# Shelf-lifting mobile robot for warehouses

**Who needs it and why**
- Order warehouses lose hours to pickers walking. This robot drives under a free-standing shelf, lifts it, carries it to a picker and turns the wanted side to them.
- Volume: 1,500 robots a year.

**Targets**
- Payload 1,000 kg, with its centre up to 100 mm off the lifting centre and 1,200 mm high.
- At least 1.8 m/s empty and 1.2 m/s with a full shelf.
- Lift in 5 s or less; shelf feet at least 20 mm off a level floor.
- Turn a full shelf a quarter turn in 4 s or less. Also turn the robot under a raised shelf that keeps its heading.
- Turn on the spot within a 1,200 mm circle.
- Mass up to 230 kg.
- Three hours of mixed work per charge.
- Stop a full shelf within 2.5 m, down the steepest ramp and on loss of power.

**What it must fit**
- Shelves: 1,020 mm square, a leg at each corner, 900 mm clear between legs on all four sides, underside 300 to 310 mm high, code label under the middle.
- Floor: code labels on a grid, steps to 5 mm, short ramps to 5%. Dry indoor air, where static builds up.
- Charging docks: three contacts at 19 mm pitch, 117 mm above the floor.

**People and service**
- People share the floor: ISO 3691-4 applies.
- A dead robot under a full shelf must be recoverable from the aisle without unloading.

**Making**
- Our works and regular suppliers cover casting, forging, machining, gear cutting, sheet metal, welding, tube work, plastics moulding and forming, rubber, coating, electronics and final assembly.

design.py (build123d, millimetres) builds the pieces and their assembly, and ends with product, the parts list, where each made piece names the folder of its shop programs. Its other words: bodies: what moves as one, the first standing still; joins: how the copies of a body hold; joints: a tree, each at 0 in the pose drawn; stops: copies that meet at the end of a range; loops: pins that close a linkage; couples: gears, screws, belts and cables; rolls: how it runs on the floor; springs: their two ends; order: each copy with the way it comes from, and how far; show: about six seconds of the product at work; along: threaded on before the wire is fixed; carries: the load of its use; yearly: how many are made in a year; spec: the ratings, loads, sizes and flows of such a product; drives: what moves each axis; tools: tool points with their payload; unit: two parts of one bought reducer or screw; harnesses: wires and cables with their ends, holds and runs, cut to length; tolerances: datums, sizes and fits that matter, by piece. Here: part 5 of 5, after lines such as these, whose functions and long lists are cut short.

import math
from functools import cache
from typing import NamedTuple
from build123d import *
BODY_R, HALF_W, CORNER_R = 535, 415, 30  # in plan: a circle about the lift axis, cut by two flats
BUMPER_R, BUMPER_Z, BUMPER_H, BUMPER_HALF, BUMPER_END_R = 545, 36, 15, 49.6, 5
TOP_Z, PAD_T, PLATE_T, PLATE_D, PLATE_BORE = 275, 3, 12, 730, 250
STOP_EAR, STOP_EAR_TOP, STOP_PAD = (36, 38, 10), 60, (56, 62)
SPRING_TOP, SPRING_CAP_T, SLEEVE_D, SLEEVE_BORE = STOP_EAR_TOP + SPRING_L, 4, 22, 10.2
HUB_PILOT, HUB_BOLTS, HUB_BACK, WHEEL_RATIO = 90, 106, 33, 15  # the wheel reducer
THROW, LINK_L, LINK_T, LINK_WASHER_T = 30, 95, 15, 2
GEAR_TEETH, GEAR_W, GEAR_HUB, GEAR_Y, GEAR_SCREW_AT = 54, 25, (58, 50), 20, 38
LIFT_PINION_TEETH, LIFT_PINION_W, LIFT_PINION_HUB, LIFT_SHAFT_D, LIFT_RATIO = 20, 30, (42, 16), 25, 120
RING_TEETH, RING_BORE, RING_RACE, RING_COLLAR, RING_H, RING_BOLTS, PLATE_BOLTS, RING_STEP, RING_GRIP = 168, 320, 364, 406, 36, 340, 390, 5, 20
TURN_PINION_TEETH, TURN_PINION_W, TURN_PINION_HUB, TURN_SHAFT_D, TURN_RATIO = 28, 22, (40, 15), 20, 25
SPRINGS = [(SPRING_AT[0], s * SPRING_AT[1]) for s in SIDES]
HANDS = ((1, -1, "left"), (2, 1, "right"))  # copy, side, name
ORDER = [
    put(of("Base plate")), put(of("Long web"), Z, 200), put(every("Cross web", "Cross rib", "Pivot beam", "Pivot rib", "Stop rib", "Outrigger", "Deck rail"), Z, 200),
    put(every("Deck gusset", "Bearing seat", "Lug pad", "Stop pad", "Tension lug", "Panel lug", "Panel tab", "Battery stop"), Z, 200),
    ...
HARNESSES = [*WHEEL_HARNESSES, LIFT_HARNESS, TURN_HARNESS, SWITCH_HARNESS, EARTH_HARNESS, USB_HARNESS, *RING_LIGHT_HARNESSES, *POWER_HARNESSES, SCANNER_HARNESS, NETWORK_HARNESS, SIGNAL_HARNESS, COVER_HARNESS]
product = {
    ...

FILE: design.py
    "springs": [{"copy": f"Wheel spring-{k}", "from": [f"{hand} rocker", [*SPRINGS[k - 1], STOP_EAR_TOP]], "to": ["frame", [*SPRINGS[k - 1], SPRING_TOP]]} for k, _, hand in HANDS],
    "couples": [
        *[{"follows": f"{hand} rotor", "drive": f"{hand} wheel", "ratio": WHEEL_RATIO, "between": [f"Wheel reducer input-{k}", f"Wheel flange-{k}"], "unit": True} for k, _, hand in HANDS],
        {"follows": "rear crank", "drive": "lift crank", "ratio": 1, "between": ["Sprocket-2", "Sprocket-1"], "belt": "Chain-1"},
        {"follows": "lift pinion", "drive": "lift crank", "ratio": -GEAR_TEETH / LIFT_PINION_TEETH, "between": ["Lift pinion-1", "Lift gear-1"]},
        {"follows": "lift rotor", "drive": "lift pinion", "ratio": LIFT_RATIO, "between": ["Lift reducer input-1", "Lift reducer shaft-1"], "unit": True},
        {"follows": "turn pinion", "drive": "turntable", "ratio": -RING_TEETH / TURN_PINION_TEETH, "between": ["Turn pinion-1", "Slewing gear ring-1"]},
        {"follows": "turn rotor", "drive": "turn pinion", "ratio": TURN_RATIO, "between": ["Turn reducer input-1", "Turn reducer shaft-1"], "unit": True},
    ],
    "drives": [
        # 2.4 Nm x 15 x 0.95; 3000 rpm give 2.1 m/s, and 1.5 m/s is allowed with the lift up. A full shelf asks 9 Nm to cruise and 45 Nm for 0.6 m/s2;
        # each tyre then bears 1650 N and grips to 100 Nm. The brakes stop it from 1.5 m/s in 1.2 m, or 1.9 m down 5%, inside the scanner's 3 m
        *[{"joint": f"{hand} wheel", "by": [f"Servo stator-{k}", f"Servo rotor-{k}"], "rated": 34, "peak": 68, "speed": 1200, "brake": True} for k, _, hand in HANDS],
        # the reducer's 230 Nm x 2.7 x 0.97 give 600 Nm, which the driver limits for the spur pair and its key; a full shelf asks 350 Nm at mid-stroke
        {"joint": "lift crank", "by": ["Servo stator-3", "Servo rotor-3"], "rated": 500, "peak": 700, "speed": 55, "brake": True},
        # 1.27 Nm x 150 x 0.9; a full shelf asks 330 Nm while it speeds up, and the laden tyres hold 650 Nm. Its full speed serves when the body spins under a still shelf
        {"joint": "turntable", "by": ["Turn stator-1", "Turn rotor-1"], "rated": 170, "peak": 430, "speed": 120, "brake": True},
    ],
    "tools": [{"on": "Plate pad-1", "at": [0, 0, TOP_Z], "payload_kg": 1000}],
    "carries": [{"on": ["Plate pad-1"], "newtons": 9810}],
    "rolls": {"along": [-1, 0, 0], "wheels": [[f"{hand} wheel", f"Tyre-{k}"] for k, _, hand in HANDS] + [[f"castor {k} wheels", f"Castor wheels-{k}"] for k in range(1, 5)]},
    # the gear plate is set for even tooth contact and screwed tight before its dowel holes are reamed
    "tolerances": {"together": [["Cross web", "Gear plate"]]},
    "harnesses": HARNESSES,
    "order": ORDER,
    "show": [{"light": True, "seconds": 0.4}, {"move": {"roll": 300}, "seconds": 1}, {"move": {"lift crank": 180}, "seconds": 1.5}, {"move": {"turntable": 180}, "seconds": 1.5},
             {"move": {"roll": 600}, "seconds": 1}, {"move": {"lift crank": 0}, "seconds": 1.4}],
    "spec": {"size": [2 * BUMPER_R, 2 * HALF_W, TOP_Z], "grams": 195000, "volts": 48,
             "work": [{"drive": "lift crank", "by": "motor", "out": "lift", "travel": 2 * THROW, "newtons": 9810, "rated": 500000}]},
}
